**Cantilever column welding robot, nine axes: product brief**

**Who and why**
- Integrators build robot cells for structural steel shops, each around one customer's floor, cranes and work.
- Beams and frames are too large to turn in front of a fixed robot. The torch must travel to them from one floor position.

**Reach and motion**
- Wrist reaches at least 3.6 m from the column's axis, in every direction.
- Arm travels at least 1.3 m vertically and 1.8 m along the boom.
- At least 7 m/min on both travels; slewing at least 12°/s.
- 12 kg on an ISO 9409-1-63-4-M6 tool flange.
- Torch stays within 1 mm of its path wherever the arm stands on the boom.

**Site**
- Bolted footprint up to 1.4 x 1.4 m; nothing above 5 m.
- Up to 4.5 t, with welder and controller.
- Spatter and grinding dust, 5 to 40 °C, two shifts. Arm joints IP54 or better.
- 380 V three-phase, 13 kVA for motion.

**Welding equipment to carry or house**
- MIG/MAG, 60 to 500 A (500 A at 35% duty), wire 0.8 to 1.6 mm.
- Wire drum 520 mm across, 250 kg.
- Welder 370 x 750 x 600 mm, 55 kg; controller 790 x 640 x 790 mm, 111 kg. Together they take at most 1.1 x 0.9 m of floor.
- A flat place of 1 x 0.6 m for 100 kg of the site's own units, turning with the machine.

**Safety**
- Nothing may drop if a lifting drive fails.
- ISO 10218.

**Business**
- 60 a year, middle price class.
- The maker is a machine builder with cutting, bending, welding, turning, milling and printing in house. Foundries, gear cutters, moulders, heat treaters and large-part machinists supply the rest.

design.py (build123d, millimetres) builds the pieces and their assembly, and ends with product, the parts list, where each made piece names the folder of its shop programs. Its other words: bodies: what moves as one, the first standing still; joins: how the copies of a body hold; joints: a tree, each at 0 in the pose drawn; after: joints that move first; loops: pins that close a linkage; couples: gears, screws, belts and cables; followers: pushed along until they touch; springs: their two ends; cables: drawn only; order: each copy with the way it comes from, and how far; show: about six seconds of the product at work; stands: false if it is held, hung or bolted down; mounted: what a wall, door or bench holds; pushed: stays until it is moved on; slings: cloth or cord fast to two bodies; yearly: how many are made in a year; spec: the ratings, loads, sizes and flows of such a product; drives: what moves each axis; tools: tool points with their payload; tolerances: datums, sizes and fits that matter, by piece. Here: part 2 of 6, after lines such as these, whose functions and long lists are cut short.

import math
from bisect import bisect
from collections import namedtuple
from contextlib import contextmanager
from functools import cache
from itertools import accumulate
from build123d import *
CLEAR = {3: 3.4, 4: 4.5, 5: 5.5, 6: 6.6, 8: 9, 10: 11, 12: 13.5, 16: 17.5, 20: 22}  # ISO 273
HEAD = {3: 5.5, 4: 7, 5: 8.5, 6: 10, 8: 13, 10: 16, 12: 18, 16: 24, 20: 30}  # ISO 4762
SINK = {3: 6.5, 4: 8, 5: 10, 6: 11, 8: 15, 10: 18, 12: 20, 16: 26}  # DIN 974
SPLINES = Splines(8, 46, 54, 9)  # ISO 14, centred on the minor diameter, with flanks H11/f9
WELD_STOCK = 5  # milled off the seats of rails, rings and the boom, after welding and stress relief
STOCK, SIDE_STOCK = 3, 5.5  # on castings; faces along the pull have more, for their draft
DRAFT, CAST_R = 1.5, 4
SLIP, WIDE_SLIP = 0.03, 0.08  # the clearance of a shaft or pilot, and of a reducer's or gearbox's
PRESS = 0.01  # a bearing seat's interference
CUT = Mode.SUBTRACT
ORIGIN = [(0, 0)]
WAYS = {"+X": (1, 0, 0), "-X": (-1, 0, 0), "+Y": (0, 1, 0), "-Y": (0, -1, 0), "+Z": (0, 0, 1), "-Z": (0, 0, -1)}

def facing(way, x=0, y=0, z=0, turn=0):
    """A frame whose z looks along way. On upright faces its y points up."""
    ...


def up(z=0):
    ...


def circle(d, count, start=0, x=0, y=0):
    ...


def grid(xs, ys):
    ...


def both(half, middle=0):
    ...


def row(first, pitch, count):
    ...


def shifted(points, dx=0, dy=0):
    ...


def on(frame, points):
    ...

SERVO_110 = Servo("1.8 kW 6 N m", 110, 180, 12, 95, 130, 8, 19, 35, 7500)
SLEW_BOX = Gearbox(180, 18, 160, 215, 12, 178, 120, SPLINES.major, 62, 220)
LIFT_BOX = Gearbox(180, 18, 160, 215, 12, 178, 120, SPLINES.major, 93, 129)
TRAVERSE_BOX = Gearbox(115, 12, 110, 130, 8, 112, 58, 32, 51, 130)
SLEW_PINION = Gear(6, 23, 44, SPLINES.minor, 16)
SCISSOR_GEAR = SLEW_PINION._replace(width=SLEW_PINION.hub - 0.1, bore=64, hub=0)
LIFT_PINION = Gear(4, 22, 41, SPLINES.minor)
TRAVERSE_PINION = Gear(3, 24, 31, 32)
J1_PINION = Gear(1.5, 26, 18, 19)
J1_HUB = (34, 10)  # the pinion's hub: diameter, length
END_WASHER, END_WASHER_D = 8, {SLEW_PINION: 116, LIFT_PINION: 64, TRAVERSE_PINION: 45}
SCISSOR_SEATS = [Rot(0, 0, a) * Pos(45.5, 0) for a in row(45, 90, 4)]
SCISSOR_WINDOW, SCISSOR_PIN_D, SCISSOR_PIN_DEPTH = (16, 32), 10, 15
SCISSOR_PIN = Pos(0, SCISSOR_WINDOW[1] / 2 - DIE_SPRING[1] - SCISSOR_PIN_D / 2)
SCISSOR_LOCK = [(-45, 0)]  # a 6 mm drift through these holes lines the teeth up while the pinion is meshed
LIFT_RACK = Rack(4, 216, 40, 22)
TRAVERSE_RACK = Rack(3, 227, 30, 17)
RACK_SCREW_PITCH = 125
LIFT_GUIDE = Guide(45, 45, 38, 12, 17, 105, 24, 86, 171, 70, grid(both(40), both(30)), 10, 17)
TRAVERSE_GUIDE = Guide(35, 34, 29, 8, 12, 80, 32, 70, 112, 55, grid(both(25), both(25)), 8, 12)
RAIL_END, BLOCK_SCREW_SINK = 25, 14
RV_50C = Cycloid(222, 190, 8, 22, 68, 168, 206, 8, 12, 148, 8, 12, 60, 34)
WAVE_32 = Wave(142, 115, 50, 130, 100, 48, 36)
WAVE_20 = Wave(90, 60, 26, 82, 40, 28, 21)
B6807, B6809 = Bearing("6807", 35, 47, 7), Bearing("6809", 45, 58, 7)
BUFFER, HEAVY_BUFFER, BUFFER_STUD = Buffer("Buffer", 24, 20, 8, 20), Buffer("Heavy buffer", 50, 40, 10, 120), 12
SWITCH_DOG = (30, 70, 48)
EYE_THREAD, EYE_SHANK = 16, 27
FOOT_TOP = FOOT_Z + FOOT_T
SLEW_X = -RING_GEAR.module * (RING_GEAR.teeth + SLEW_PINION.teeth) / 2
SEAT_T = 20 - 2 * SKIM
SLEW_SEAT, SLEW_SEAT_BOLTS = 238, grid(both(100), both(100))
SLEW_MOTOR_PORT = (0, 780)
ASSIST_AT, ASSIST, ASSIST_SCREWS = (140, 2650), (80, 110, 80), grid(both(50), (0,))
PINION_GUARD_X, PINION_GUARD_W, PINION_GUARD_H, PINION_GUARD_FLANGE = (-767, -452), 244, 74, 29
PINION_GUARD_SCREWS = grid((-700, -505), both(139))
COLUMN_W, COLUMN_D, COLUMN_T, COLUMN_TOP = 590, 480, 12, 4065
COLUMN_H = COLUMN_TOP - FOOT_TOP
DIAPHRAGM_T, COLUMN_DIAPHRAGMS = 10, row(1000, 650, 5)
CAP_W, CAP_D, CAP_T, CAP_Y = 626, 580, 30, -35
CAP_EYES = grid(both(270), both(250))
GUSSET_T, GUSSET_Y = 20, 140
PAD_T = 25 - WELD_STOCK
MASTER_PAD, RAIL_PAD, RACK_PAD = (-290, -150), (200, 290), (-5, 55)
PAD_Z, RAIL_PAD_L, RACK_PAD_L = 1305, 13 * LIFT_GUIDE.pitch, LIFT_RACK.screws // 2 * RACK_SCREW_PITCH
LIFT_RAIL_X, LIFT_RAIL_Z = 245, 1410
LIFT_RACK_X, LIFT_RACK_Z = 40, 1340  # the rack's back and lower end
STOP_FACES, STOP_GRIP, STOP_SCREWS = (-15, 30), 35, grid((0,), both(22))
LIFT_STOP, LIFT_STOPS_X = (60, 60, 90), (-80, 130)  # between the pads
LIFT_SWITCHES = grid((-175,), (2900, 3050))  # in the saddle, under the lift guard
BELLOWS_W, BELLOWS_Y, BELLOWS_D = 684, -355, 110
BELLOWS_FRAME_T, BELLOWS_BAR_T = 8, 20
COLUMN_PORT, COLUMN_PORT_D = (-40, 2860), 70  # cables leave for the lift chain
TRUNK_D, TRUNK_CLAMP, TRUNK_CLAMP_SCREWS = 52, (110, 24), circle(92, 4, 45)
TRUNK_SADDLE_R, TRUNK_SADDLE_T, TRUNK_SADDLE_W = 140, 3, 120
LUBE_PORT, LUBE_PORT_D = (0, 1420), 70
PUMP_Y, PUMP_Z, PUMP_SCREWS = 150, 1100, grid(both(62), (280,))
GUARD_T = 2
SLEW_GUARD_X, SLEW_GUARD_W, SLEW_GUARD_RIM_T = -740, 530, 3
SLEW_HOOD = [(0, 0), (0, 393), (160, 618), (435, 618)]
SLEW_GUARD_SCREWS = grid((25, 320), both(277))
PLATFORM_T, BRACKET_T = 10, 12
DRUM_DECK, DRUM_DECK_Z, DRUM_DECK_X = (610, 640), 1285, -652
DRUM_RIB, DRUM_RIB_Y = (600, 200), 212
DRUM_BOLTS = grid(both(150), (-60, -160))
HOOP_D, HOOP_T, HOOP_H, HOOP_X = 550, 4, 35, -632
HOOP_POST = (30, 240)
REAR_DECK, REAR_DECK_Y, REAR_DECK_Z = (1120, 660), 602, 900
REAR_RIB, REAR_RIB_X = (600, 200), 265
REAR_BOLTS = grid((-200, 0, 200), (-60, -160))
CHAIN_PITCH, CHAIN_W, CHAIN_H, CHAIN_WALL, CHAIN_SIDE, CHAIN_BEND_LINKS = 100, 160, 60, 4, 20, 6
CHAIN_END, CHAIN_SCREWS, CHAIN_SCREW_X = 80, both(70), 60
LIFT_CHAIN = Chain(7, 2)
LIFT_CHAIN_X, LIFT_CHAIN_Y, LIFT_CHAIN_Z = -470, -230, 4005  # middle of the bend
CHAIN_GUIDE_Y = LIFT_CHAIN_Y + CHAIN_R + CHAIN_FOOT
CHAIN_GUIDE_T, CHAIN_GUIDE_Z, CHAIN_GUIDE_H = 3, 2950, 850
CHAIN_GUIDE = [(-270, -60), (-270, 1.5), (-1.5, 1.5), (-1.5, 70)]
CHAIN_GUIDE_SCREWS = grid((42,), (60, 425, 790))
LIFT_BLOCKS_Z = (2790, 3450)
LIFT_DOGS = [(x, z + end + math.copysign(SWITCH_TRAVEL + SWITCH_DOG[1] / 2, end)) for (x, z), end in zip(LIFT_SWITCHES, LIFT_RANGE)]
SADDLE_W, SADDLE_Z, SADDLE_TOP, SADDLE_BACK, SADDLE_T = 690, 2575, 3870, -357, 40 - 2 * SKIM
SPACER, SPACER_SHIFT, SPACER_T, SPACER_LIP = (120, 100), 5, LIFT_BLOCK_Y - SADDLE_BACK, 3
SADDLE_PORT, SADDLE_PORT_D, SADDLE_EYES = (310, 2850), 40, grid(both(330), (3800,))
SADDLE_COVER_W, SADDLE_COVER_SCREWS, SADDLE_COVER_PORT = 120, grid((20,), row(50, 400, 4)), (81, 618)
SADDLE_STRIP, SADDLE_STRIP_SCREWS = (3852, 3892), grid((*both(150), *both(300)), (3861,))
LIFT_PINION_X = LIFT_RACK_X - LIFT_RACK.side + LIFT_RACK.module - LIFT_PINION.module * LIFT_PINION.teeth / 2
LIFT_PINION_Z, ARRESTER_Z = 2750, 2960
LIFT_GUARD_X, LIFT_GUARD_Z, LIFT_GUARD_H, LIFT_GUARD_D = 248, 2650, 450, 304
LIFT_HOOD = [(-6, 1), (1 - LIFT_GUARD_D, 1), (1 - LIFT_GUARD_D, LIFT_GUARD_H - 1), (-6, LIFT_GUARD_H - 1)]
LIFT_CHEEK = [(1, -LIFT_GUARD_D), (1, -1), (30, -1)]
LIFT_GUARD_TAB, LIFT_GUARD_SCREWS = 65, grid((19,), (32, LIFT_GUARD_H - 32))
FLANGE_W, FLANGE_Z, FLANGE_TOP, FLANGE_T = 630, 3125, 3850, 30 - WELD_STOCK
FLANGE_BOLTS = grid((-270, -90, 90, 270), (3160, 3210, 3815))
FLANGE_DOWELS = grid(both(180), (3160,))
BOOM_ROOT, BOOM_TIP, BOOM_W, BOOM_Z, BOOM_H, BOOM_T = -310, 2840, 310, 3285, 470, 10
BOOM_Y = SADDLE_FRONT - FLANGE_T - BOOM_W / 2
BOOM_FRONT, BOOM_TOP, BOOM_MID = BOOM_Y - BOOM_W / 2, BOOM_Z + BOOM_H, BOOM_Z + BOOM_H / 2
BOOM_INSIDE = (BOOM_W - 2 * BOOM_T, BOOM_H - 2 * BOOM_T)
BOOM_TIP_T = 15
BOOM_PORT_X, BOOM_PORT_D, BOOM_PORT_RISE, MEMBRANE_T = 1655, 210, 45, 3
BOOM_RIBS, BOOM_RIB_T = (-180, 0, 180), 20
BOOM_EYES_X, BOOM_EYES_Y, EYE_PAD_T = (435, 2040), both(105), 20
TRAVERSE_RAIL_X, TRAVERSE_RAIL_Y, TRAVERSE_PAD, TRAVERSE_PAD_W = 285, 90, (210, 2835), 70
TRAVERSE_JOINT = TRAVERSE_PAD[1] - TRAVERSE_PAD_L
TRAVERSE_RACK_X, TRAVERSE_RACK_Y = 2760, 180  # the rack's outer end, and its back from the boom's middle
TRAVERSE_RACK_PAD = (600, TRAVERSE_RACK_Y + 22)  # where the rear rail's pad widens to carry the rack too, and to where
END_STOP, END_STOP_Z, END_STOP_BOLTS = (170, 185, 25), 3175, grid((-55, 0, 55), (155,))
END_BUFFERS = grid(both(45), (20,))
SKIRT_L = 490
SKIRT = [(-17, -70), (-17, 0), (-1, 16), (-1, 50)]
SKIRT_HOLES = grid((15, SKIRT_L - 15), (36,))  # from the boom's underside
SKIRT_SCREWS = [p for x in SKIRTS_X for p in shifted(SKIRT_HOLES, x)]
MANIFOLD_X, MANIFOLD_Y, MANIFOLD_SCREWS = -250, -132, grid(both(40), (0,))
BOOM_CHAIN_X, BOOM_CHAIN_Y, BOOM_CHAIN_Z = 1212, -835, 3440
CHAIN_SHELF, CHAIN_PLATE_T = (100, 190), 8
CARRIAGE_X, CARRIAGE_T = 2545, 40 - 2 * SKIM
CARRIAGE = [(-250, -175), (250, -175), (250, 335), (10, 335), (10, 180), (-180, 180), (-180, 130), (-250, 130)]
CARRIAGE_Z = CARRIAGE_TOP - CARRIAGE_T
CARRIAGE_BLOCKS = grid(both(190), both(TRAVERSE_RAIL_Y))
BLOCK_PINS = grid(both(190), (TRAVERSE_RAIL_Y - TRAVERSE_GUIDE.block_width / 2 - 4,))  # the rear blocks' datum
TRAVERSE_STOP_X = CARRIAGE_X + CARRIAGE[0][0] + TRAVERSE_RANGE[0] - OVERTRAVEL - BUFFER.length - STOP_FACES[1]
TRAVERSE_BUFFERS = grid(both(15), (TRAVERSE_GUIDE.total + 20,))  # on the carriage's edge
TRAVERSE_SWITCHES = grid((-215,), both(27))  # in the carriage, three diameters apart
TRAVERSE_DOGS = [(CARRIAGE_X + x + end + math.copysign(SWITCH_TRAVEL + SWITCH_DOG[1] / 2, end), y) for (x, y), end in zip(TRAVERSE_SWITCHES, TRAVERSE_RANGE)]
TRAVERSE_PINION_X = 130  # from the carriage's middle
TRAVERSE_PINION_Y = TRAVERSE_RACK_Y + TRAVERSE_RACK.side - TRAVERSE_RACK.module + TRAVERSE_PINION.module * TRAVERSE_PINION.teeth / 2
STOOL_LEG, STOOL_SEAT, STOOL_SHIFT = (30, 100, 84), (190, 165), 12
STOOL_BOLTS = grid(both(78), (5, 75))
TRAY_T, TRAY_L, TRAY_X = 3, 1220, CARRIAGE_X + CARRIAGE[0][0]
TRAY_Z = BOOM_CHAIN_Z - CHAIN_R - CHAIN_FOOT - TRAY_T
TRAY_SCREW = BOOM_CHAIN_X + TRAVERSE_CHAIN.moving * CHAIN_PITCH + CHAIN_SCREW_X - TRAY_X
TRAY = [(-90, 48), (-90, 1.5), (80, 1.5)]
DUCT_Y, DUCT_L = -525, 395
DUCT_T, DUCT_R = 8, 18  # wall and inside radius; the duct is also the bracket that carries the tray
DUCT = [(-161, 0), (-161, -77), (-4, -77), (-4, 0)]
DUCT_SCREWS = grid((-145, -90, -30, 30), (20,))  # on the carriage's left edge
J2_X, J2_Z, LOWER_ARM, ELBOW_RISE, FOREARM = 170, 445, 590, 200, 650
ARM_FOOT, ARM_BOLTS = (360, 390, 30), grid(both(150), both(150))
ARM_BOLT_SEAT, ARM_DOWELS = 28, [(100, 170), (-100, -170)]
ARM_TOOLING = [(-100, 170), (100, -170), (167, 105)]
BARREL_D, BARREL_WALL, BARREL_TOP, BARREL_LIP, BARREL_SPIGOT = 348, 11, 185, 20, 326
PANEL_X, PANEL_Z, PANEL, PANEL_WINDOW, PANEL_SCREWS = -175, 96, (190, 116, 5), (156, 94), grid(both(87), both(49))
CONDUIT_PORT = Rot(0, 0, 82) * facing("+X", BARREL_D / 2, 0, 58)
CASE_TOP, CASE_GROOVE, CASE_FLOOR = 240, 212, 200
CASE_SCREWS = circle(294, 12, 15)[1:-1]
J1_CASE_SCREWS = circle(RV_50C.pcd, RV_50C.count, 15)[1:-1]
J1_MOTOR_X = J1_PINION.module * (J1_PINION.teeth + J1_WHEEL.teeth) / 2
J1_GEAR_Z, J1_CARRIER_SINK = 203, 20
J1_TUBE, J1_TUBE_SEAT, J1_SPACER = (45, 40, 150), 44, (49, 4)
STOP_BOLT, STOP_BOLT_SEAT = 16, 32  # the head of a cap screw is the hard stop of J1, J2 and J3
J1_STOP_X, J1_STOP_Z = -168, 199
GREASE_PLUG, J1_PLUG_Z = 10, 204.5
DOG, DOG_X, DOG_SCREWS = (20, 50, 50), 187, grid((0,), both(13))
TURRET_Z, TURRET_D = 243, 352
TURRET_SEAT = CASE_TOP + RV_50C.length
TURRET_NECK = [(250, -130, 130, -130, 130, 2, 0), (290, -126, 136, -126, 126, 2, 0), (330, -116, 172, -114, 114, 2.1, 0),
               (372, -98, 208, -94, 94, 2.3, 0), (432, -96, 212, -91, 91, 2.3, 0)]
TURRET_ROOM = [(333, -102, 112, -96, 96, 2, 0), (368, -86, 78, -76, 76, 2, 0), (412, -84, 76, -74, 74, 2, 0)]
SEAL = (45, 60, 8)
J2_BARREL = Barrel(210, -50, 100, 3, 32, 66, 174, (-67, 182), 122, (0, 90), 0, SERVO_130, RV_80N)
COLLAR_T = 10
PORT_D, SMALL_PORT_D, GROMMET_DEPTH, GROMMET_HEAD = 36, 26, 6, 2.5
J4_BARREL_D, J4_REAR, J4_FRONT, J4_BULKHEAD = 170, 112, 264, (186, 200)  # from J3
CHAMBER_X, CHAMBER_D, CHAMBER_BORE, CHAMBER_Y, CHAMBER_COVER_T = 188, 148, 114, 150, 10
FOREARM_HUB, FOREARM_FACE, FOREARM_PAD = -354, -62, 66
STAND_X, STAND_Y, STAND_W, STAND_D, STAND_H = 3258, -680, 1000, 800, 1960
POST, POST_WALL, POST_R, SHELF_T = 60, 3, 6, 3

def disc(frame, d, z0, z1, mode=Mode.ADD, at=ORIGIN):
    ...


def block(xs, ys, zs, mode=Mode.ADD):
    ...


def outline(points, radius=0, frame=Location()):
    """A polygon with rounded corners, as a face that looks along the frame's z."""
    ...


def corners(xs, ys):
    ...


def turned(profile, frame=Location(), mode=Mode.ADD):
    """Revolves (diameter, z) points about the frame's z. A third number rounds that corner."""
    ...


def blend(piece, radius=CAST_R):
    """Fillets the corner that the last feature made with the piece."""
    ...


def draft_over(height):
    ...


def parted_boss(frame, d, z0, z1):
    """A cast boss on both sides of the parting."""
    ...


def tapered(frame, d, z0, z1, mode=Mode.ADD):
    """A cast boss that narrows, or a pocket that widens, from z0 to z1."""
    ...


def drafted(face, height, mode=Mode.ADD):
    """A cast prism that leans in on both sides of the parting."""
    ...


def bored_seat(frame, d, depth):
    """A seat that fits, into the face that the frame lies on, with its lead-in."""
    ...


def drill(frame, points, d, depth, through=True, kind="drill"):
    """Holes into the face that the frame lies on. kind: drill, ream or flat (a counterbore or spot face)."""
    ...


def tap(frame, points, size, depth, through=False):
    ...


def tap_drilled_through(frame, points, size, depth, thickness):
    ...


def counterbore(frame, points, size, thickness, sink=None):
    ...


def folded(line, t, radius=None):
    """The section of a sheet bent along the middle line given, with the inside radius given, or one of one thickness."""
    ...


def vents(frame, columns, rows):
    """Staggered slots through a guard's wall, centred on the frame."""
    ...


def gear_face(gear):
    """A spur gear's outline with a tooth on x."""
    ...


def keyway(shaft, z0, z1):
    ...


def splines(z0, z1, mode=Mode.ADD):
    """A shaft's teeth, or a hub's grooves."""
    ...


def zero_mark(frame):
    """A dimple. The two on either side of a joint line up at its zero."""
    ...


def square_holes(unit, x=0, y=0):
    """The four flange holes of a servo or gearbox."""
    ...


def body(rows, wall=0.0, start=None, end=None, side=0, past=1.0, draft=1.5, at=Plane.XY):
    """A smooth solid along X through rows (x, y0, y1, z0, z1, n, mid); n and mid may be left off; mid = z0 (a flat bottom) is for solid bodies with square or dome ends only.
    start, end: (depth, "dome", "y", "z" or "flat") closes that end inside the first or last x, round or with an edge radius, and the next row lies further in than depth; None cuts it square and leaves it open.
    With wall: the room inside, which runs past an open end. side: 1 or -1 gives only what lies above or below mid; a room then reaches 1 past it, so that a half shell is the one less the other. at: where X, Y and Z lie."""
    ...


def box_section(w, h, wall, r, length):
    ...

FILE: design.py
def pinion_guard_line():
    wall = (PINION_GUARD_W + GUARD_T) / 2
    half = [(wall, GUARD_T / 2 - PINION_GUARD_H), (wall, -GUARD_T / 2), (wall + PINION_GUARD_FLANGE, -GUARD_T / 2)]
    return [(-y, z) for y, z in half[::-1]] + half


def make_pinion_guard():  # closes the gear band round the slew pinion, and slides on past its end washer
    back, front = PINION_GUARD_X
    with BuildPart() as guard:
        extrude(folded(pinion_guard_line(), GUARD_T), front - back)
        below = facing("-Y", z=-back)
        disc(below, CLEAR[6], 0, GUARD_T, CUT, [(y, x) for x, y in PINION_GUARD_SCREWS])
        half = END_WASHER_D[SLEW_PINION] / 2 + 3
        extrude(outline(corners(both(half), (SLEW_X - half, 0)), half - 1, below), PINION_GUARD_H, mode=CUT)
    return guard.part


def make_pinion_guard_end():
    with BuildPart() as end:
        extrude(outline(corners(both(PINION_GUARD_W / 2 + GUARD_T), (-PINION_GUARD_H, -1)), 2 * GUARD_T), GUARD_T)
    return end.part


def column_wall(width):
    """One wall standing on y = 0. Gives the frame on its outer face in which y is the height over the floor."""
    extrude(outline(corners(both(width / 2), (0, COLUMN_H))), COLUMN_T)
    return Pos(0, -FOOT_TOP, COLUMN_T)


def make_column_front():
    with BuildPart() as wall:
        column_wall(COLUMN_W)
    return wall.part


def make_column_back():
    with BuildPart() as wall:
        outside = column_wall(COLUMN_W)
        tap(outside, shifted(REAR_BOLTS, dy=REAR_DECK_Z - PLATFORM_T), 12, COLUMN_T, through=True)
    return wall.part


def make_column_right():
    with BuildPart() as wall:
        outside = column_wall(COLUMN_D - 2 * COLUMN_T)
        disc(outside, LUBE_PORT_D, -COLUMN_T, 0, CUT, [LUBE_PORT])
        tap(outside, shifted(PUMP_SCREWS, PUMP_Y, PUMP_Z), 6, COLUMN_T, through=True)
    return wall.part


def make_column_left():
    with BuildPart() as wall:
        outside = column_wall(COLUMN_D - 2 * COLUMN_T)
        disc(outside, COLUMN_PORT_D, -COLUMN_T, 0, CUT, [(-COLUMN_PORT[0], COLUMN_PORT[1])])
        disc(outside, PORT_D, -COLUMN_T, 0, CUT, [SLEW_MOTOR_PORT])
        tap(outside, shifted(TRUNK_CLAMP_SCREWS, -COLUMN_PORT[0], COLUMN_PORT[1]) + shifted(ASSIST_SCREWS, *ASSIST_AT), 6, COLUMN_T, through=True)
        tap(outside, shifted(DRUM_BOLTS, dy=DRUM_DECK_Z - PLATFORM_T), 12, COLUMN_T, through=True)
        tap(outside, [(-CHAIN_GUIDE_Y - y, CHAIN_GUIDE_Z + z) for y, z in CHAIN_GUIDE_SCREWS], 8, COLUMN_T, through=True)
    return wall.part


def make_trunk_saddle():  # the trunk hangs over it into the column
    with BuildPart() as saddle:
        revolve(outline(corners((TRUNK_SADDLE_R, TRUNK_SADDLE_R + TRUNK_SADDLE_T), (0, TRUNK_SADDLE_W)), frame=facing("-Y")), Axis.Z, 90)
    return saddle.part


def diaphragm(w, h, hole):
    with BuildSketch() as web:
        Rectangle(w, h)
        chamfer(web.vertices(), 20)
        RectangleRounded(*hole, 60, mode=CUT)
    extrude(web.sketch, DIAPHRAGM_T)


def make_column_diaphragm():
    with BuildPart() as plate:
        diaphragm(COLUMN_W - 2 * COLUMN_T, COLUMN_D - 2 * COLUMN_T, (420, 320))
    return plate.part


def make_column_cap():
    with BuildPart() as cap:
        extrude(outline(corners(both(CAP_W / 2), both(CAP_D / 2)), 25), CAP_T)
        tap(up(CAP_T), CAP_EYES, EYE_THREAD, CAP_T, through=True)
    return cap.part


def make_tall_gusset():
    with BuildPart() as gusset:
        with BuildSketch() as side:
            Polygon((0, 15), (15, 0), (135, 0), (132, 290), (60, 540), (57, 722), (0, 722), align=None)
            by_height = side.vertices().filter_by(lambda v: v.X > 50 and v.Y > 0).sort_by(Axis.Y)
            fillet(by_height[:2], 400)
            fillet(side.vertices().sort_by_distance(by_height[2])[0], 35)
            with Locations((68, 100)):
                Circle(24, mode=CUT)
        extrude(amount=GUSSET_T)
    return gusset.part


def make_low_gusset():
    with BuildPart() as gusset:
        extrude(outline([(0, 15), (15, 0), (80, 0), (80, 150), (20, 500), (0, 500)]), GUSSET_T)
    return gusset.part


def rail_holes(guide):
    return row(RAIL_END, guide.pitch, guide.count)


def rack_length(rack):
    return rack.teeth * math.pi * rack.module


def rack_holes(rack):
    """Along the rack, and from its back."""
    return grid(row(25, RACK_SCREW_PITCH, rack.screws), (rack.side * 0.35,))


def rack_dowels(rack):
    """One in each length of the pad."""
    along, across = rack_holes(rack)[rack.screws // 4]
    return grid(row(along + RACK_SCREW_PITCH / 2, rack.screws // 2 * RACK_SCREW_PITCH, 2), (across,))


def column_rib(edges):
    with BuildPart() as rib:
        block(edges, (0, PAD_Z - FOOT_TOP), (0, PAD_T))
    return rib.part


def make_master_rib():
    return column_rib(MASTER_PAD)


def make_second_rib():
    return column_rib(RAIL_PAD)


def make_middle_rib():
    return column_rib(RACK_PAD)


def column_pad(edges, length, shoulder=None):
    """A flat bar on the column's front, with a datum shoulder left standing."""
    block(edges, (0, length), (0, PAD_T))
    if shoulder:
        block(shoulder, (0, length), (0, PAD_T + WELD_STOCK))


def in_one_length(points, length):
    """Points on the column's front, as they fall in a pad's length."""
    return sorted({(x, (z - PAD_Z) % length) for x, z in points})


def lift_rail_seat(x):
    tap(up(PAD_T), in_one_length([(x, LIFT_RAIL_Z + s) for s in rail_holes(LIFT_GUIDE)], RAIL_PAD_L), LIFT_GUIDE.screw, PAD_T, through=True)


def make_master_rail_pad():
    with BuildPart() as pad:
        column_pad(MASTER_PAD, RAIL_PAD_L, (MASTER_PAD[0], -LIFT_RAIL_X - LIFT_GUIDE.width / 2))
        lift_rail_seat(-LIFT_RAIL_X)
        tap(up(PAD_T), in_one_length([p for dog in LIFT_DOGS for p in shifted(STOP_SCREWS, *dog)], RAIL_PAD_L), 10, PAD_T, through=True)
    return pad.part


def make_second_rail_pad():  # its rail is lined up from the master rail by running the saddle along
    with BuildPart() as pad:
        column_pad(RAIL_PAD, RAIL_PAD_L)
        lift_rail_seat(LIFT_RAIL_X)
    return pad.part


def make_lift_rack_pad():
    holes, dowels = (in_one_length([(LIFT_RACK_X - across, LIFT_RACK_Z + along) for along, across in points], RACK_PAD_L)
                     for points in (rack_holes(LIFT_RACK), rack_dowels(LIFT_RACK)))
    with BuildPart() as pad:
        column_pad(RACK_PAD, RACK_PAD_L, (LIFT_RACK_X, RACK_PAD[1]))
        tap(up(PAD_T), holes, 8, PAD_T, through=True)
        drill(up(PAD_T), dowels, 8, PAD_T, kind="ream")
    return pad.part


def make_lift_stop():
    width, height, length = LIFT_STOP
    with BuildPart() as stop:
        block(both(width / 2), both(height / 2), (-length, 0))
        tap(up(), ORIGIN, HEAVY_BUFFER.stud, BUFFER_STUD + 2)
    return stop.part


def make_switch_dog():  # long enough to hold its switch open as far as the buffers give
    width, length, height = SWITCH_DOG
    with BuildPart() as dog:
        block(both(width / 2), both(length / 2), (0, height))
        counterbore(up(height), STOP_SCREWS, 10, height, height - STOP_GRIP)
    return dog.part


def make_bellows_frame():
    with BuildPart() as frame:
        extrude(outline(corners(both(BELLOWS_W / 2), (0, -COLUMN_D / 2 - BELLOWS_Y)), 4), BELLOWS_FRAME_T)
        block(both(RAIL_PAD[1]), (22, 2 * BELLOWS_D), (0, BELLOWS_FRAME_T), CUT)
    return frame.part


def gearbox_seat(box):
    bored_seat(up(SEAT_T), box.pilot, SEAT_T)
    tap(up(SEAT_T), square_holes(box), box.screw, SEAT_T, through=True)


def make_slew_seat():  # its wide bolt holes set the backlash
    with BuildPart() as seat:
        extrude(outline(corners(both(SLEW_SEAT / 2), both(SLEW_SEAT / 2)), 15), SEAT_T)
        gearbox_seat(SLEW_BOX)
        drill(up(SEAT_T), SLEW_SEAT_BOLTS, 18, SEAT_T)
    return seat.part


def make_slew_guard_hood():
    with BuildPart() as hood:
        extrude(folded(SLEW_HOOD, GUARD_T), SLEW_GUARD_W / 2 - GUARD_T, both=True)
    return hood.part


def make_slew_guard_side():
    with BuildPart() as side:
        (_, _), (_, eaves), (ridge, top), (end, _) = SLEW_HOOD
        extrude(outline([(-1, 0), (-1, eaves), (ridge, top + 1), (end, top + 1), (end, 50), (end - 60, 50), (end - 60, 0)]), GUARD_T)
        vents(Pos(215, 240), 6, 11)
    return side.part


def make_slew_guard_rim():
    with BuildPart() as rim:
        end = SLEW_HOOD[-1][0]
        extrude(outline(corners((-22, end - 85), both(SLEW_GUARD_W / 2 + 22)), 6), SLEW_GUARD_RIM_T)
        block((8, end), both(SLEW_GUARD_W / 2 - 10), (0, SLEW_GUARD_RIM_T), CUT)
        drill(up(SLEW_GUARD_RIM_T), SLEW_GUARD_SCREWS, CLEAR[6], SLEW_GUARD_RIM_T)
    return rim.part


def make_drum_deck():
    with BuildPart() as deck:
        with BuildSketch():
            RectangleRounded(*DRUM_DECK, 60)
            with Locations(*circle(300, 4, 45, HOOP_X - DRUM_DECK_X)):
                Circle(7, mode=CUT)
        extrude(amount=PLATFORM_T)
    return deck.part


def make_rear_deck():
    with BuildPart() as deck:
        with BuildSketch():
            RectangleRounded(*REAR_DECK, 35)
        extrude(amount=PLATFORM_T)
    return deck.part


def platform_rib(length, height):
    extrude(outline([(0, 0), (length, 0), (length, -20), (60, -height), (0, -height)]), PLATFORM_T)


def make_drum_rib():
    with BuildPart() as rib:
        platform_rib(*DRUM_RIB)
    return rib.part


def make_rear_rib():
    with BuildPart() as rib:
        platform_rib(*REAR_RIB)
    return rib.part


def platform_bracket(half, height, bolts):
    extrude(outline(corners(both(half + 25), (-height - 20, 0)), 5), BRACKET_T)
    drill(up(BRACKET_T), bolts, CLEAR[12], BRACKET_T)


def make_drum_bracket():
    with BuildPart() as bracket:
        platform_bracket(DRUM_RIB_Y, DRUM_RIB[1], DRUM_BOLTS)
    return bracket.part


def make_rear_bracket():
    with BuildPart() as bracket:
        platform_bracket(REAR_RIB_X, REAR_RIB[1], REAR_BOLTS)
    return bracket.part


def make_drum_hoop():
    with BuildPart() as hoop:
        turned(corners((HOOP_D, HOOP_D + 2 * HOOP_T), (0, HOOP_H)))
    return hoop.part


def make_hoop_post():
    with BuildPart() as post:
        extrude(outline(corners(both(HOOP_POST[0] / 2), (0, HOOP_POST[1])), 2), HOOP_T)
    return post.part


def make_lift_chain_guide():
    with BuildPart() as guide:
        extrude(folded(CHAIN_GUIDE, CHAIN_GUIDE_T), CHAIN_GUIDE_H)
        disc(facing("+X"), CLEAR[8], -CHAIN_GUIDE_T, 0, CUT, CHAIN_GUIDE_SCREWS)
        chain_end = (LIFT_CHAIN_X + COLUMN_W / 2, LIFT_CHAIN_Z - LIFT_CHAIN.fixed * CHAIN_PITCH - CHAIN_SCREW_X - CHAIN_GUIDE_Z)
        disc(facing("-Y"), CLEAR[6], -CHAIN_GUIDE_T, 0, CUT, shifted(grid(CHAIN_SCREWS, (0,)), *chain_end))
    return guide.part


# ================================================================ saddle

SADDLE_SCREWS = [(x + across, z + along) for x in both(LIFT_RAIL_X) for z in LIFT_BLOCKS_Z for along, across in LIFT_GUIDE.holes]
SADDLE_BORES = grid((LIFT_PINION_X,), (LIFT_PINION_Z - SADDLE_Z, ARRESTER_Z - SADDLE_Z))
LIFT_GUARD_HOLES = [(side * (LIFT_GUARD_X + x), LIFT_GUARD_Z + z) for side in (-1, 1) for x, z in LIFT_GUARD_SCREWS]


def make_saddle():
    with BuildPart() as saddle:
        extrude(outline(corners(both(SADDLE_W / 2), (0, SADDLE_TOP - SADDLE_Z)), 8), SADDLE_T)
        face = Pos(0, -SADDLE_Z, SADDLE_T)
        extrude(outline(corners(both(150), both(200, BOOM_MID - 30)), 60, face), -SADDLE_T, mode=CUT)
        for centre in on(up(SADDLE_T), SADDLE_BORES):
            bored_seat(centre, LIFT_BOX.pilot, SADDLE_T)
        counterbore(face, SADDLE_SCREWS, 10, SADDLE_T, BLOCK_SCREW_SINK)
        tap(up(SADDLE_T), [p for bore in SADDLE_BORES for p in square_holes(LIFT_BOX, *bore)], LIFT_BOX.screw, 26)
        tap(face, FLANGE_BOLTS, 20, SADDLE_T, through=True)
        drill(face, FLANGE_DOWELS, 16, SADDLE_T, kind="ream")
        tap_drilled_through(face, LIFT_GUARD_HOLES + SADDLE_STRIP_SCREWS, 6, 13, SADDLE_T)
        tap(face, LIFT_SWITCHES, 18, SADDLE_T, through=True)
        tap(face, SADDLE_EYES, 12, SADDLE_T, through=True)
        drill(face, [SADDLE_PORT], 25, SADDLE_T)
        disc(face, SADDLE_PORT_D, -SADDLE_T, 0, CUT, [SADDLE_PORT])
        for way, side in (("-X", -1), ("+X", 1)):
            tap(facing(way, side * SADDLE_W / 2), [(side * z, SADDLE_T - y) for y, z in SADDLE_COVER_SCREWS], 6, 13)
    return saddle.part


def make_saddle_spacer():  # its lip is the guide block's datum
    with BuildPart() as spacer:
        block(both(SPACER[0] / 2), both(SPACER[1] / 2, SPACER_SHIFT), (-SPACER_LIP, SPACER_T))
        block(both(SPACER[0] / 2), (-SPACER[1], LIFT_GUIDE.block_width / 2), (-SPACER_LIP, 0), CUT)
        drill(up(SPACER_T), LIFT_GUIDE.holes, CLEAR[10], SPACER_T)
    return spacer.part


def make_saddle_cover():
    with BuildPart() as cover:
        extrude(outline(corners((0, SADDLE_COVER_W), (0, SADDLE_TOP - SADDLE_Z)), 4), GUARD_T)
        disc(up(), CLEAR[6], 0, GUARD_T, CUT, SADDLE_COVER_SCREWS)
        disc(up(), PORT_D, 0, GUARD_T, CUT, [SADDLE_COVER_PORT])  # for the oil lines
    return cover.part


def make_saddle_strip():
    with BuildPart() as strip:
        extrude(outline(corners(both(SADDLE_W / 2), (0, SADDLE_STRIP[1] - SADDLE_STRIP[0])), 4), GUARD_T)
        disc(Pos(0, -SADDLE_STRIP[0]), CLEAR[6], 0, GUARD_T, CUT, SADDLE_STRIP_SCREWS)
    return strip.part


def make_bellows_bar():  # its two tongues reach between the pads and land on the lift's buffers
    with BuildPart() as bar:
        with BuildSketch() as plan:
            Rectangle(BELLOWS_W, 24, align=(Align.CENTER, Align.MIN))
            with Locations(*grid(LIFT_STOPS_X, (0,))):
                Rectangle(116, -SADDLE_BACK - COLUMN_D / 2 - 8, align=(Align.CENTER, Align.MIN))
            fillet(plan.vertices().filter_by(lambda v: v.Y > 1), 6)
        extrude(amount=BELLOWS_BAR_T)
    return bar.part


def make_lift_guard_hood():
    with BuildPart() as hood:
        extrude(folded(LIFT_HOOD, GUARD_T), LIFT_GUARD_X, both=True)
        vents(facing("-X", -LIFT_GUARD_D, LIFT_GUARD_H / 2, turn=90), 6, 12)
        vents(facing("+Y", -LIFT_GUARD_D / 2, LIFT_GUARD_H, turn=90), 6, 8)
    return hood.part


def guard_cheek():
    """A side of the lift guard with its two feet turned toward +x."""
    extrude(folded(LIFT_CHEEK, GUARD_T), LIFT_GUARD_H)
    block((-1, 40), (-25, 1), (LIFT_GUARD_TAB, LIFT_GUARD_H - LIFT_GUARD_TAB), CUT)
    disc(facing("-Y"), CLEAR[6], 0, GUARD_T, CUT, LIFT_GUARD_SCREWS)


def make_lift_guard_right():
    with BuildPart() as cheek:
        guard_cheek()
        vents(facing("+X", 0, -165, LIFT_GUARD_H / 2), 4, 12)
    return cheek.part


def make_lift_guard_left():  # it is cut away round the motor
    with BuildPart() as cheek:
        guard_cheek()
        block((-1, 40), (-LIFT_BOX.length - 96, 1), (0, LIFT_PINION_Z - LIFT_GUARD_Z + 96), CUT)
        mirror(about=Plane.YZ, mode=Mode.REPLACE)
    return cheek.part


# ================================================================ boom

def boom_plate(width):
    """A plate the length of the boom; x is measured from the column's axis."""
    extrude(outline(corners((BOOM_ROOT, BOOM_TIP), both(width / 2))), BOOM_T)


def make_boom_bottom():
    with BuildPart() as plate:
        boom_plate(BOOM_W)
        tap(up(BOOM_T), shifted(MANIFOLD_SCREWS, MANIFOLD_X, MANIFOLD_Y), 6, BOOM_T, through=True)
        tap(up(BOOM_T), [(x + along, y) for x, y in TRAVERSE_DOGS for _, along in STOP_SCREWS], 10, BOOM_T, through=True)
    return plate.part


def make_boom_top():
    with BuildPart() as plate:
        boom_plate(BOOM_W)
        drill(up(BOOM_T), grid(BOOM_EYES_X, BOOM_EYES_Y), CLEAR[EYE_THREAD], BOOM_T)
    return plate.part


def make_boom_front():
    with BuildPart() as plate:
        boom_plate(BOOM_INSIDE[1])
        disc(Pos(BOOM_PORT_X, 0), BOOM_PORT_D, 0, BOOM_T, CUT)
        tap(up(BOOM_T), shifted(SKIRT_SCREWS, dy=-BOOM_H / 2), 6, BOOM_T, through=True)
    return plate.part


def make_boom_back():
    with BuildPart() as plate:
        boom_plate(BOOM_INSIDE[1])
    return plate.part


def make_boom_diaphragm():
    with BuildPart() as plate:
        diaphragm(*BOOM_INSIDE, (200, 320))
    return plate.part


def make_boom_tip():
    with BuildPart() as plate:
        block(both(BOOM_INSIDE[0] / 2), both(BOOM_INSIDE[1] / 2), (0, BOOM_TIP_T))
        tap(up(BOOM_TIP_T), shifted(END_STOP_BOLTS, dy=END_STOP_Z - BOOM_MID), 12, BOOM_TIP_T, through=True)
    return plate.part


def make_boom_flange():
    with BuildPart() as flange:
        extrude(outline(corners(both(FLANGE_W / 2), (0, FLANGE_TOP - FLANGE_Z)), 6), FLANGE_T)
        face = Pos(0, -FLANGE_Z, FLANGE_T)
        drill(face, FLANGE_BOLTS, CLEAR[20], FLANGE_T)
        drill(face, FLANGE_DOWELS, 16, FLANGE_T, kind="ream")
    return flange.part


def make_boom_rib():
    with BuildPart() as rib:
        extrude(outline([(0, 0), (0, 88), (-45, 88), (-240, 14), (-240, 0)]), BOOM_RIB_T)
        disc(Pos(-55, 42), 36, 0, BOOM_RIB_T, CUT)
    return rib.part


def make_eye_pad():
    with BuildPart() as pad:
        extrude(outline(corners(both(45), both(135)), 10), EYE_PAD_T)
        tap(up(EYE_PAD_T), grid((0,), BOOM_EYES_Y), EYE_THREAD, EYE_PAD_T, through=True)
    return pad.part


def make_port_membrane():
    with BuildPart() as membrane:
        with BuildSketch():
            Circle(BOOM_PORT_D / 2 + 17)
            with Locations((0, BOOM_PORT_RISE)):
                Circle(TRUNK_D / 2 + 4, mode=CUT)
        extrude(amount=MEMBRANE_T)
    return membrane.part


TRAVERSE_RAIL_SCREWS = [(TRAVERSE_RAIL_X + s, 0) for s in rail_holes(TRAVERSE_GUIDE)]
TRAVERSE_LAND = (TRAVERSE_RAIL_Y - TRAVERSE_RACK_Y, -TRAVERSE_GUIDE.width / 2)  # from the rear rail's middle
REAR_PAD_EDGES = (TRAVERSE_RAIL_Y - TRAVERSE_RACK_PAD[1], TRAVERSE_PAD_W / 2)
TRAVERSE_RACK_SEAT = facing("+Z", TRAVERSE_RACK_X, TRAVERSE_LAND[0], PAD_T, 180)


def within(span, frame, points):
    return [p for p, place in zip(points, on(frame, points)) if span[0] < place.position.X < span[1]]


def make_traverse_rail_pad():  # its rail is lined up from the rear one by running the carriage along
    span = (TRAVERSE_JOINT, TRAVERSE_PAD[1])
    with BuildPart() as pad:
        block(span, both(TRAVERSE_PAD_W / 2), (0, PAD_T))
        tap(up(PAD_T), within(span, up(), TRAVERSE_RAIL_SCREWS), TRAVERSE_GUIDE.screw, PAD_T, through=True)
    return pad.part


def rear_pad(span):
    """Carries the rear rail and the rack; the land between them is the datum of both."""
    block(span, REAR_PAD_EDGES, (0, PAD_T))
    block(span, TRAVERSE_LAND, (0, PAD_T + WELD_STOCK))
    tap(up(PAD_T), within(span, up(), TRAVERSE_RAIL_SCREWS), TRAVERSE_GUIDE.screw, PAD_T, through=True)
    tap(TRAVERSE_RACK_SEAT, within(span, TRAVERSE_RACK_SEAT, rack_holes(TRAVERSE_RACK)), 8, PAD_T, through=True)
    drill(TRAVERSE_RACK_SEAT, within(span, TRAVERSE_RACK_SEAT, rack_dowels(TRAVERSE_RACK)), 8, PAD_T, kind="ream")


def make_traverse_rack_pad():
    with BuildPart() as pad:
        rear_pad((TRAVERSE_JOINT, TRAVERSE_PAD[1]))
    return pad.part


def make_traverse_root_pad():
    with BuildPart() as pad:
        rear_pad((TRAVERSE_PAD[0], TRAVERSE_JOINT))
        block((TRAVERSE_PAD[0], TRAVERSE_RACK_PAD[0]), (REAR_PAD_EDGES[0], -TRAVERSE_PAD_W / 2), (0, PAD_T + WELD_STOCK), CUT)
        block((TRAVERSE_PAD[0], TRAVERSE_RAIL_X), REAR_PAD_EDGES, (PAD_T, PAD_T + WELD_STOCK), CUT)
        tap(up(PAD_T), shifted(STOP_SCREWS, TRAVERSE_STOP_X), 10, PAD_T, through=True)
    return pad.part


def make_traverse_stop():
    height = TRAVERSE_BUFFERS[0][1] + 15
    with BuildPart() as stop:
        block(STOP_FACES, both(TRAVERSE_PAD_W / 2), (0, height))
        counterbore(up(height), STOP_SCREWS, 10, height, height - STOP_GRIP)
        tap(facing("+X", STOP_FACES[1]), TRAVERSE_BUFFERS, BUFFER.stud, BUFFER_STUD + 2)
    return stop.part


def make_end_stop():
    with BuildPart() as stop:
        width, height, t = END_STOP
        extrude(outline(corners(both(width / 2), (0, height)), 6), t)
        counterbore(up(t), END_STOP_BOLTS, 12, t)
        tap(facing("-Z"), [(x, -y) for x, y in END_BUFFERS], 8, 14)
    return stop.part

def make_rail_skirt():
    with BuildPart() as skirt:
        extrude(folded(SKIRT, GUARD_T), SKIRT_L)
        disc(facing("+X"), CLEAR[6], -GUARD_T, 0, CUT, [(z, x) for x, z in SKIRT_HOLES])
    return skirt.part


def make_chain_shelf():
    with BuildPart() as shelf:
        extrude(outline(corners((50 - CHAIN_SHELF[0], 50), (-CHAIN_SHELF[1], 0)), 4), CHAIN_PLATE_T)
        drill(up(CHAIN_PLATE_T), shifted(grid((0,), CHAIN_SCREWS), dy=BOOM_CHAIN_Y - BOOM_FRONT), CLEAR[6], CHAIN_PLATE_T)
    return shelf.part


def make_chain_horn():
    with BuildPart() as horn:
        extrude(outline([(0, 35), (-250, 35), (-250, -15), (-130, -240), (0, -240)], 4), CHAIN_PLATE_T)
        drill(up(CHAIN_PLATE_T), shifted(grid(CHAIN_SCREWS, (0,)), LIFT_CHAIN_X - BOOM_ROOT), CLEAR[6], CHAIN_PLATE_T)
    return horn.part


# ================================================================ carriage

CARRIAGE_SCREWS = [p for x, y in CARRIAGE_BLOCKS for p in shifted(TRAVERSE_GUIDE.holes, x, y)]


def make_carriage():
    with BuildPart() as carriage:
        extrude(outline(CARRIAGE, 10), CARRIAGE_T)
        top = up(CARRIAGE_T)
        counterbore(facing("-Z"), CARRIAGE_SCREWS, 8, CARRIAGE_T, BLOCK_SCREW_SINK)
        tap(facing("-Z"), ARM_BOLTS, 16, CARRIAGE_T, through=True)
        drill(facing("-Z"), [(-y, x) for x, y in ARM_DOWELS], 10, 18, False, "ream")
        tap(top, shifted(STOOL_BOLTS, TRAVERSE_PINION_X, TRAVERSE_PINION_Y), 10, 22)
        drill(top, BLOCK_PINS, 8, CARRIAGE_T, kind="ream")
        tap(top, TRAVERSE_SWITCHES, 18, CARRIAGE_T, through=True)
        tap(facing("-X", CARRIAGE[0][0]), [(-y, z) for y, z in DUCT_SCREWS], 8, 15)
    return carriage.part


def make_stool_leg():
    with BuildPart() as leg:
        width, depth, height = STOOL_LEG
        block(both(width / 2), both(depth / 2), (0, height))
        drill(up(height), grid((0,), both((STOOL_BOLTS[1][1] - STOOL_BOLTS[0][1]) / 2)), CLEAR[10], height)
    return leg.part


def make_traverse_seat():
    with BuildPart() as seat:
        extrude(outline(corners(both(STOOL_SEAT[0] / 2), both(STOOL_SEAT[1] / 2, STOOL_SHIFT)), 8), SEAT_T)
        gearbox_seat(TRAVERSE_BOX)
        drill(up(SEAT_T), STOOL_BOLTS, 11.5, SEAT_T)
    return seat.part


def make_chain_tray():
    with BuildPart() as tray:
        extrude(folded(TRAY, TRAY_T), -TRAY_L)
        floor = facing("-Y")
        disc(floor, CLEAR[6], -TRAY_T, 0, CUT, grid(CHAIN_SCREWS, (TRAY_SCREW,)))
        extrude(outline(corners(both(58), (-95, -6)), 10, floor), -TRAY_T, mode=CUT)  # cables drop into the duct
        extrude(outline(corners((-42, -16), (-65, -20)), 3, facing("-X", TRAY[0][0])), TRAY_T, both=True, mode=CUT)
    return tray.part


def cable_duct_blank():
    with BuildPart() as blank:
        extrude(folded(DUCT, DUCT_T, DUCT_R), DUCT_L)
        screws = [(CARRIAGE_Z + z - TRAY_Z, DUCT_Y - BOOM_Y - y) for y, z in DUCT_SCREWS]
        disc(facing("+X"), CLEAR[8], -DUCT_T, 0, CUT, screws)
        disc(facing("+X", DUCT[0][0]), 16, -DUCT_T, DUCT_T, CUT, screws)  # for the driver
        block((-45, DUCT_T), (DUCT[1][1] - DUCT_T, -42), (80, 200), CUT)  # the wire conduit leaves for the arm
    return blank.part


def make_cable_duct():
    with BuildPart() as duct:
        add(cable_duct_blank())
        under = facing("-Y", y=DUCT[1][1] - DUCT_T / 2)
        drill(under, shifted(grid((0,), CHAIN_SCREWS), TRAY_SCREW, DUCT_Y - BOOM_CHAIN_Y), 12, 2 * DUCT_T)  # for the chain's screws
    return duct.part


# ================================================================ pinions

def pinion(gear):
    extrude(gear_face(gear), gear.width, dir=(0, 0, 1))
    disc(up(), gear.bore, 0, gear.width + gear.hub, CUT)
    if gear.bore == SPLINES.minor:
        splines(0, gear.width + gear.hub, CUT)
    else:
        keyway(gear.bore, 0, gear.width)


def make_slew_pinion():
    face = up(SLEW_PINION.width)
    with BuildPart() as gear:
        disc(face, SCISSOR_GEAR.bore - 2 * SLIP, 0, SLEW_PINION.hub)
        pinion(SLEW_PINION)
        for seat in SCISSOR_SEATS:
            drill(face * seat * SCISSOR_PIN, ORIGIN, SCISSOR_PIN_D + 0.2, SCISSOR_PIN_DEPTH, False)
        drill(face, SCISSOR_LOCK, 6, 10, False)
    return gear.part


def scissor_corners(inset=0):
    return corners(*(both(side / 2 - inset) for side in SCISSOR_WINDOW))


def make_scissor_gear():
    with BuildPart() as gear:
        extrude(gear_face(SCISSOR_GEAR), SCISSOR_GEAR.width, dir=(0, 0, 1))
        disc(up(), SCISSOR_GEAR.bore, 0, SCISSOR_GEAR.width, CUT)
        for seat in SCISSOR_SEATS:
            extrude(outline(scissor_corners(), frame=seat), SCISSOR_GEAR.width, mode=CUT)
            drill(seat * up(SCISSOR_GEAR.width), scissor_corners(1.5), 5, SCISSOR_GEAR.width)
        drill(up(SCISSOR_GEAR.width), SCISSOR_LOCK, 6, SCISSOR_GEAR.width)
    return gear.part


def make_lift_pinion():
    with BuildPart() as gear:
        pinion(LIFT_PINION)
    return gear.part


def make_traverse_pinion():
    with BuildPart() as gear:
        pinion(TRAVERSE_PINION)
    return gear.part


def make_j1_pinion():
    with BuildPart() as gear:
        d, length = J1_HUB
        pinion(J1_PINION)
        turned(corners((J1_PINION.bore, d), (-length, 0)))
        keyway(J1_PINION.bore, -length, 0)
        tap(facing("-X", -d / 2, z=-length / 2), ORIGIN, 4, (d - J1_PINION.bore) / 2 + 1, through=True)
    return gear.part


def end_washer_profile(gear):
    """Holds a pinion against its shaft's shoulder, under an ISO 10642 M10."""
    return [(CLEAR[10], 0), (END_WASHER_D[gear], 0), (END_WASHER_D[gear], END_WASHER), (22.4, END_WASHER), (CLEAR[10], END_WASHER - 5.7)]


def make_slew_end_washer():  # also carries the scissor gear, and shuts its springs and pins in
    with BuildPart() as washer:
        turned(end_washer_profile(SLEW_PINION))
        drill(up(END_WASHER), SCISSOR_LOCK, 8, END_WASHER)
    return washer.part


def make_lift_end_washer():
    with BuildPart() as washer:
        turned(end_washer_profile(LIFT_PINION))
    return washer.part


def make_traverse_end_washer():
    with BuildPart() as washer:
        turned(end_washer_profile(TRAVERSE_PINION))
    return washer.part


# ================================================================ rack for welder and controller

def make_stand_post():
    with BuildPart() as post:
        box_section(POST, POST, POST_WALL, POST_R, STAND_H - SHELF_T)
    return post.part


def stand_rail(span):
    box_section(POST, POST, POST_WALL, POST_R, span - 2 * POST)
    drill(facing("-Y", y=-POST / 2), ORIGIN, 5.5, POST_WALL)  # vent


def make_stand_long_rail():
    with BuildPart() as rail:
        stand_rail(STAND_W)
    return rail.part


def make_stand_short_rail():
    with BuildPart() as rail:
        stand_rail(STAND_D)
    return rail.part


def make_stand_shelf():
    with BuildPart() as shelf:
        with BuildSketch():
            Rectangle(STAND_W, STAND_D)
            with GridLocations(STAND_W, STAND_D, 2, 2):
                Rectangle(2 * POST + 2, 2 * POST + 2, mode=CUT)
        extrude(amount=SHELF_T)
    return shelf.part


def make_post_cap():
    with BuildPart() as cap:
        with BuildSketch():
            RectangleRounded(POST, POST, POST_R)
        extrude(amount=SHELF_T)
    return cap.part


# ================================================================ arm
# Each casting is its skin, less its cores, less what is machined off.

ALONG_X = Plane((0, 0, 0), WAYS["+X"], WAYS["+Y"])
ALONG_Z = Plane((0, 0, 0), WAYS["+Z"], WAYS["+Y"])
PANEL_FACE = facing("-X", PANEL_X, 0, PANEL_Z)
J2_AXIS = facing("+Y", J2_X, 0, J2_Z)
J3_AXIS = facing("+Y")
J4_AXIS = facing("+X", z=ELBOW_RISE)
J4_BACK = facing("-X", J4_REAR, 0, ELBOW_RISE)
CHAMBER_AXIS = facing("+Y", CHAMBER_X, 0, ELBOW_RISE)
FOREARM_SIDE = facing("-Y", y=FOREARM_FACE)
J1_STOP = facing("-X", J1_STOP_X, 0, J1_STOP_Z)
J1_PLUGS = [Rot(0, 0, a) * facing("+X", BARREL_D / 2 - 3, 0, J1_PLUG_Z) for a in both(90)]
WAVE_20_SCREWS = circle(WAVE_20.pcd, 8, 22.5)
J5_OUTPUT, J5_DOWELS = circle(WAVE_20.ring_pcd, 12, 90)[1:], circle(WAVE_20.ring_pcd, 1, 90)
J6_OUTPUT, J6_DOWELS = circle(52, 6, 30), circle(52, 1)
WAVE_32_SCREWS, WAVE_32_FIXED = circle(WAVE_32.pcd, 12, 15), circle(WAVE_32.ring_pcd, 12, 15)


def arm_base_skin():
    length, width, height = ARM_FOOT
    with BuildPart() as skin:
        turned([(0, 0), (BARREL_D + 9, 0), (BARREL_D + 9, height), (BARREL_D, height, CAST_R), (BARREL_D - 6, BARREL_TOP + STOCK), (0, BARREL_TOP + STOCK)])
        extrude(outline(corners(both(length / 2), both(width / 2)), 28, up(-STOCK)), height + STOCK, taper=DRAFT)
        extrude(outline(corners((PANEL_X - 4, -110), both(102)), 5, up(height)), 130, taper=1)
    return skin.part


def arm_base_cores():
    room, lip = BARREL_D - 2 * BARREL_WALL, BARREL_TOP - BARREL_LIP - STOCK
    with BuildPart() as core:
        turned([(0, -45), (room - 4, -45), (room, -STOCK), (room - 7, lip, CAST_R), (268, lip), (264, BARREL_TOP + 40), (0, BARREL_TOP + 40)])
        extrude(outline(corners((40, 146), both(62)), 16, up(lip - 10)), BARREL_LIP + 40, taper=DRAFT)  # room for the J1 motor
    return [core.part]


def make_arm_base():
    with BuildPart() as base:
        add(arm_base_skin())
        add(arm_base_cores(), mode=CUT)
        disc(up(), 600, -2 * STOCK, 0, CUT)
        spigot = BARREL_SPIGOT - 2 * WIDE_SLIP
        turned([(0, BARREL_TOP), (spigot, BARREL_TOP), (spigot, BARREL_TOP - 4), (400, BARREL_TOP - 4), (400, 200), (0, 200)], mode=CUT)
        block((PANEL_X - 10, PANEL_X), both(110), (ARM_FOOT[2] + 6, 170), CUT)
        extrude(outline(corners(both(PANEL_WINDOW[0] / 2), both(PANEL_WINDOW[1] / 2)), 10, PANEL_FACE), -42, mode=CUT)
        tap(PANEL_FACE, PANEL_SCREWS, 5, 11)
        drill(CONDUIT_PORT, ORIGIN, 16, BARREL_WALL + 3)
        drill(up(ARM_FOOT[2]), ARM_BOLTS, CLEAR[16], ARM_FOOT[2])
        drill(up(ARM_FOOT[2]), ARM_BOLTS, 32, ARM_FOOT[2] - ARM_BOLT_SEAT, False, "flat")
        drill(facing("-Z"), [(x, -y) for x, y in ARM_DOWELS], 10, 16, False, "ream")
        tap_drilled_through(up(ARM_FOOT[2]), ARM_TOOLING, 8, 14, ARM_FOOT[2])  # hold it on the mill
        drill(up(BARREL_TOP), CASE_SCREWS, CLEAR[8], BARREL_LIP + STOCK)
        drill(facing("-Z", z=BARREL_TOP - BARREL_LIP - STOCK), CASE_SCREWS, SINK[8], STOCK, False, "flat")
    return base.part


def j1_gear_case_skin():
    bottom, top = BARREL_TOP - 3.5 - STOCK, CASE_TOP + STOCK
    with BuildPart() as skin:
        turned([(0, bottom), (BARREL_D - 6, bottom), (BARREL_D - 9, top), (318, top), (316, CASE_GROOVE, CAST_R), (238, CASE_GROOVE, CAST_R),
                (236, top), (154, top), (151, CASE_FLOOR, 3), (0, CASE_FLOOR)])
    return skin.part


def grease_ports(mouths, wall):
    """Fresh grease goes in at one, and the old comes out at the other."""
    for mouth in mouths:
        tap_drilled_through(mouth, ORIGIN, GREASE_PLUG, GREASE_PLUG + 4, wall)


def make_j1_gear_case():
    with BuildPart() as case:
        add(j1_gear_case_skin())
        under = facing("-Z", z=BARREL_TOP)
        disc(under, 400, 3.5, 10, CUT)
        disc(under, BARREL_SPIGOT, 0, 10, CUT)
        bored_seat(under * Pos(J1_MOTOR_X, 0), SERVO_110.pilot, 6)
        disc(under * Pos(J1_MOTOR_X, 0), 48, -40, 0, CUT)
        bored_seat(under, J1_TUBE_SEAT, 30)
        disc(up(J1_GEAR_Z), B6809.outer, -J1_SPACER[1], 0, CUT)
        disc(up(CASE_TOP), 400, 0, 10, CUT)
        bored_seat(up(CASE_TOP), RV_50C.pilot, RV_50C.spigot + 1)
        drill(under, J1_CASE_SCREWS, CLEAR[8], CASE_TOP - BARREL_TOP)
        tap_drilled_through(under, CASE_SCREWS, 8, 18, CASE_GROOVE - BARREL_TOP)
        inner, outer = ([p for p in square_holes(SERVO_110, J1_MOTOR_X) if side * (p[0] - J1_MOTOR_X) > 0] for side in (-1, 1))
        tap(under, inner, 8, CASE_FLOOR - BARREL_TOP, through=True)
        tap(under, outer, 8, 16)
        drill(J1_STOP * up(STOCK), ORIGIN, STOP_BOLT_SEAT, STOCK, False, "flat")
        tap(J1_STOP, ORIGIN, STOP_BOLT, 26)
        grease_ports(J1_PLUGS, 97)
        zero_mark(Rot(0, 0, 135) * facing("+X", BARREL_D / 2 - 4, 0, CASE_TOP - 6))
    return case.part


def j1_tube_profile():
    """Pressed into the gear case until its collar clamps the centre gear's bearings on their spacer; then the seal's track."""
    (outer, bore, length), seat = J1_TUBE, J1_TUBE_SEAT + 0.06
    floor, collar = J1_GEAR_Z - J1_SPACER[1] - BARREL_TOP, J1_GEAR_Z + 2 * B6809.width - BARREL_TOP
    return [(bore, 1), (bore + 1, 0), (seat - 1, 0), (seat, 1), (seat, floor + 1), (outer - PRESS, floor + 2), (outer - PRESS, collar), (J1_SPACER[0], collar),
            (J1_SPACER[0], collar + 2), (outer - SLIP, collar + 2), (outer - SLIP, length - 2), (outer - 1.5, length), (bore + 1.5, length), (bore, length - 1)]


def make_j1_bearing_spacer():
    with BuildPart() as spacer:
        turned(corners((J1_TUBE[0] + 0.1, J1_SPACER[0]), (0, J1_SPACER[1])))
    return spacer.part


def make_j1_cable_tube():
    with BuildPart() as tube:
        turned(j1_tube_profile())
    return tube.part


def barrel_stops(axis, barrel):
    for angle in barrel.stops:
        extrude(outline(corners((barrel.d / 2 - 20, barrel.stop_r + 6), both(11)), 6, axis * Rot(0, 0, 180 - angle)), barrel.front, taper=DRAFT)


def barrel_pockets(axis, barrel):
    tapered(axis, barrel.pocket, 0, barrel.back - 2 * STOCK, CUT)
    tapered(axis, barrel.unit.pilot - 2 * STOCK, barrel.floor, barrel.front, CUT)
    tapered(axis, barrel.unit.outer + 4, barrel.seat + STOCK, barrel.front + 1, CUT)


def case_screws(unit):
    return circle(unit.pcd, unit.count, 180 / unit.count)


def output_screws(unit):
    return circle(unit.out_pcd, unit.out_count, 90)


def collar_screws(barrel):
    return circle((barrel.d + barrel.pocket) / 2, 4)


def barrel_plugs(axis, barrel):
    return [axis * Rot(0, 0, 180 - angle) * facing("+X", barrel.d / 2, 0, barrel.floor + GREASE_PLUG / 2) for angle in barrel.plugs]


def barrel_seats(axis, barrel):
    servo, unit, behind = barrel.servo, barrel.unit, axis * Rot(0, 180, 0)
    disc(axis, barrel.d + 1, barrel.back - STOCK - 1, barrel.back, CUT)
    disc(axis, barrel.pocket - 2, -CAST_R, barrel.motor_face, CUT)
    bored_seat(behind * up(-barrel.motor_face), servo.pilot, barrel.floor)
    disc(axis, unit.outer + 2, barrel.seat, barrel.front, CUT)
    bored_seat(axis * up(barrel.seat), unit.pilot, unit.spigot + 1)
    tap(axis * up(barrel.seat), case_screws(unit), unit.screw, 2 * unit.screw + 4)
    tap(behind * up(-barrel.motor_face), square_holes(servo), servo.screw, 2 * servo.screw - 0.5)
    tap(behind * up(-barrel.back), collar_screws(barrel), 5, 12)
    grease_ports(barrel_plugs(axis, barrel), (barrel.d - unit.pilot) / 2 + 2 * STOCK)
    zero_mark(axis * Rot(0, 0, 180 - barrel.mark) * facing("+X", (barrel.d - draft_over(barrel.front - 6)) / 2, 0, barrel.front - 6))


def turret_skin():
    with BuildPart() as skin:
        add(body(TURRET_NECK, end=(52, "dome"), at=ALONG_Z))
        turned([(0, TURRET_Z - SIDE_STOCK), (TURRET_D, TURRET_Z - SIDE_STOCK), (TURRET_D, 255, CAST_R), (286, 263, 30), (230, 284), (0, 284)], Rot(0, 0, 90))
        drafted(outline([(120, TURRET_Z - SIDE_STOCK), (DOG_X + 14, TURRET_Z - SIDE_STOCK), (DOG_X + 14, 266), (120, 290)], 4, facing("-Y")), DOG[1] + 10)
        parted_boss(J2_AXIS, J2_BARREL.d, *both(140))
        blend(skin, 8)
        barrel_stops(J2_AXIS, J2_BARREL)
        tapered(J2_AXIS, J2_BARREL.d + 4, J2_BARREL.back - STOCK, -150, CUT)
        tapered(J2_AXIS, J2_BARREL.d + 8, J2_BARREL.front, 150, CUT)
        barrel_pockets(J2_AXIS, J2_BARREL)
    return skin.part


def turret_cores():
    with BuildPart() as core:
        add(body(TURRET_ROOM, end=(40, "dome"), at=ALONG_Z))
        turned([(0, 170), (234, 200), (234, 266, 8), (206, 280, 8), (206, 302, CAST_R), (42, 302), (42, 340), (64, 380), (64, 465), (0, 478)])
    return [core.part]


def make_turret():
    with BuildPart() as turret:
        add(turret_skin())
        add(turret_cores(), mode=CUT)
        disc(up(TURRET_Z), 440, -10, 0, CUT)
        seat = facing("-Z", z=TURRET_SEAT)
        disc(seat, RV_50C.output, 0, 10, CUT)
        bored_seat(seat, *SEAL[1:])
        disc(seat, J1_TUBE[0] + 5, -28, 0, CUT)
        tap(seat, output_screws(RV_50C), 8, 18)
        tap(facing("-Z", DOG_X, 0, TURRET_Z), DOG_SCREWS, 8, 16)
        barrel_seats(J2_AXIS, J2_BARREL)
        zero_mark(Rot(0, 0, 135) * facing("+X", TURRET_D / 2, 0, TURRET_Z + 5))
    return turret.part


def make_j1_stop_dog():
    with BuildPart() as dog:
        block(both(DOG[0] / 2), both(DOG[1] / 2), (0, DOG[2]))
        counterbore(up(DOG[2]), DOG_SCREWS, 8, DOG[2])
    return dog.part


def servo_section(servo, grow=0):
    """The motor's body: its square frame, fluted at the corners to clear the screws."""
    with BuildSketch() as body_section:
        Rectangle(servo.frame + grow, servo.frame + grow)
        with PolarLocations(servo.pcd / 2 + 10, 4, 45):
            SlotCenterToCenter(20, HEAD[servo.screw] + 3 - grow, mode=CUT)
    return body_section.sketch


def motor_collar(barrel):
    disc(up(), barrel.d - 3, 0, COLLAR_T)
    extrude(servo_section(barrel.servo, 2), COLLAR_T, mode=CUT)
    drill(up(COLLAR_T), collar_screws(barrel), CLEAR[5], COLLAR_T)
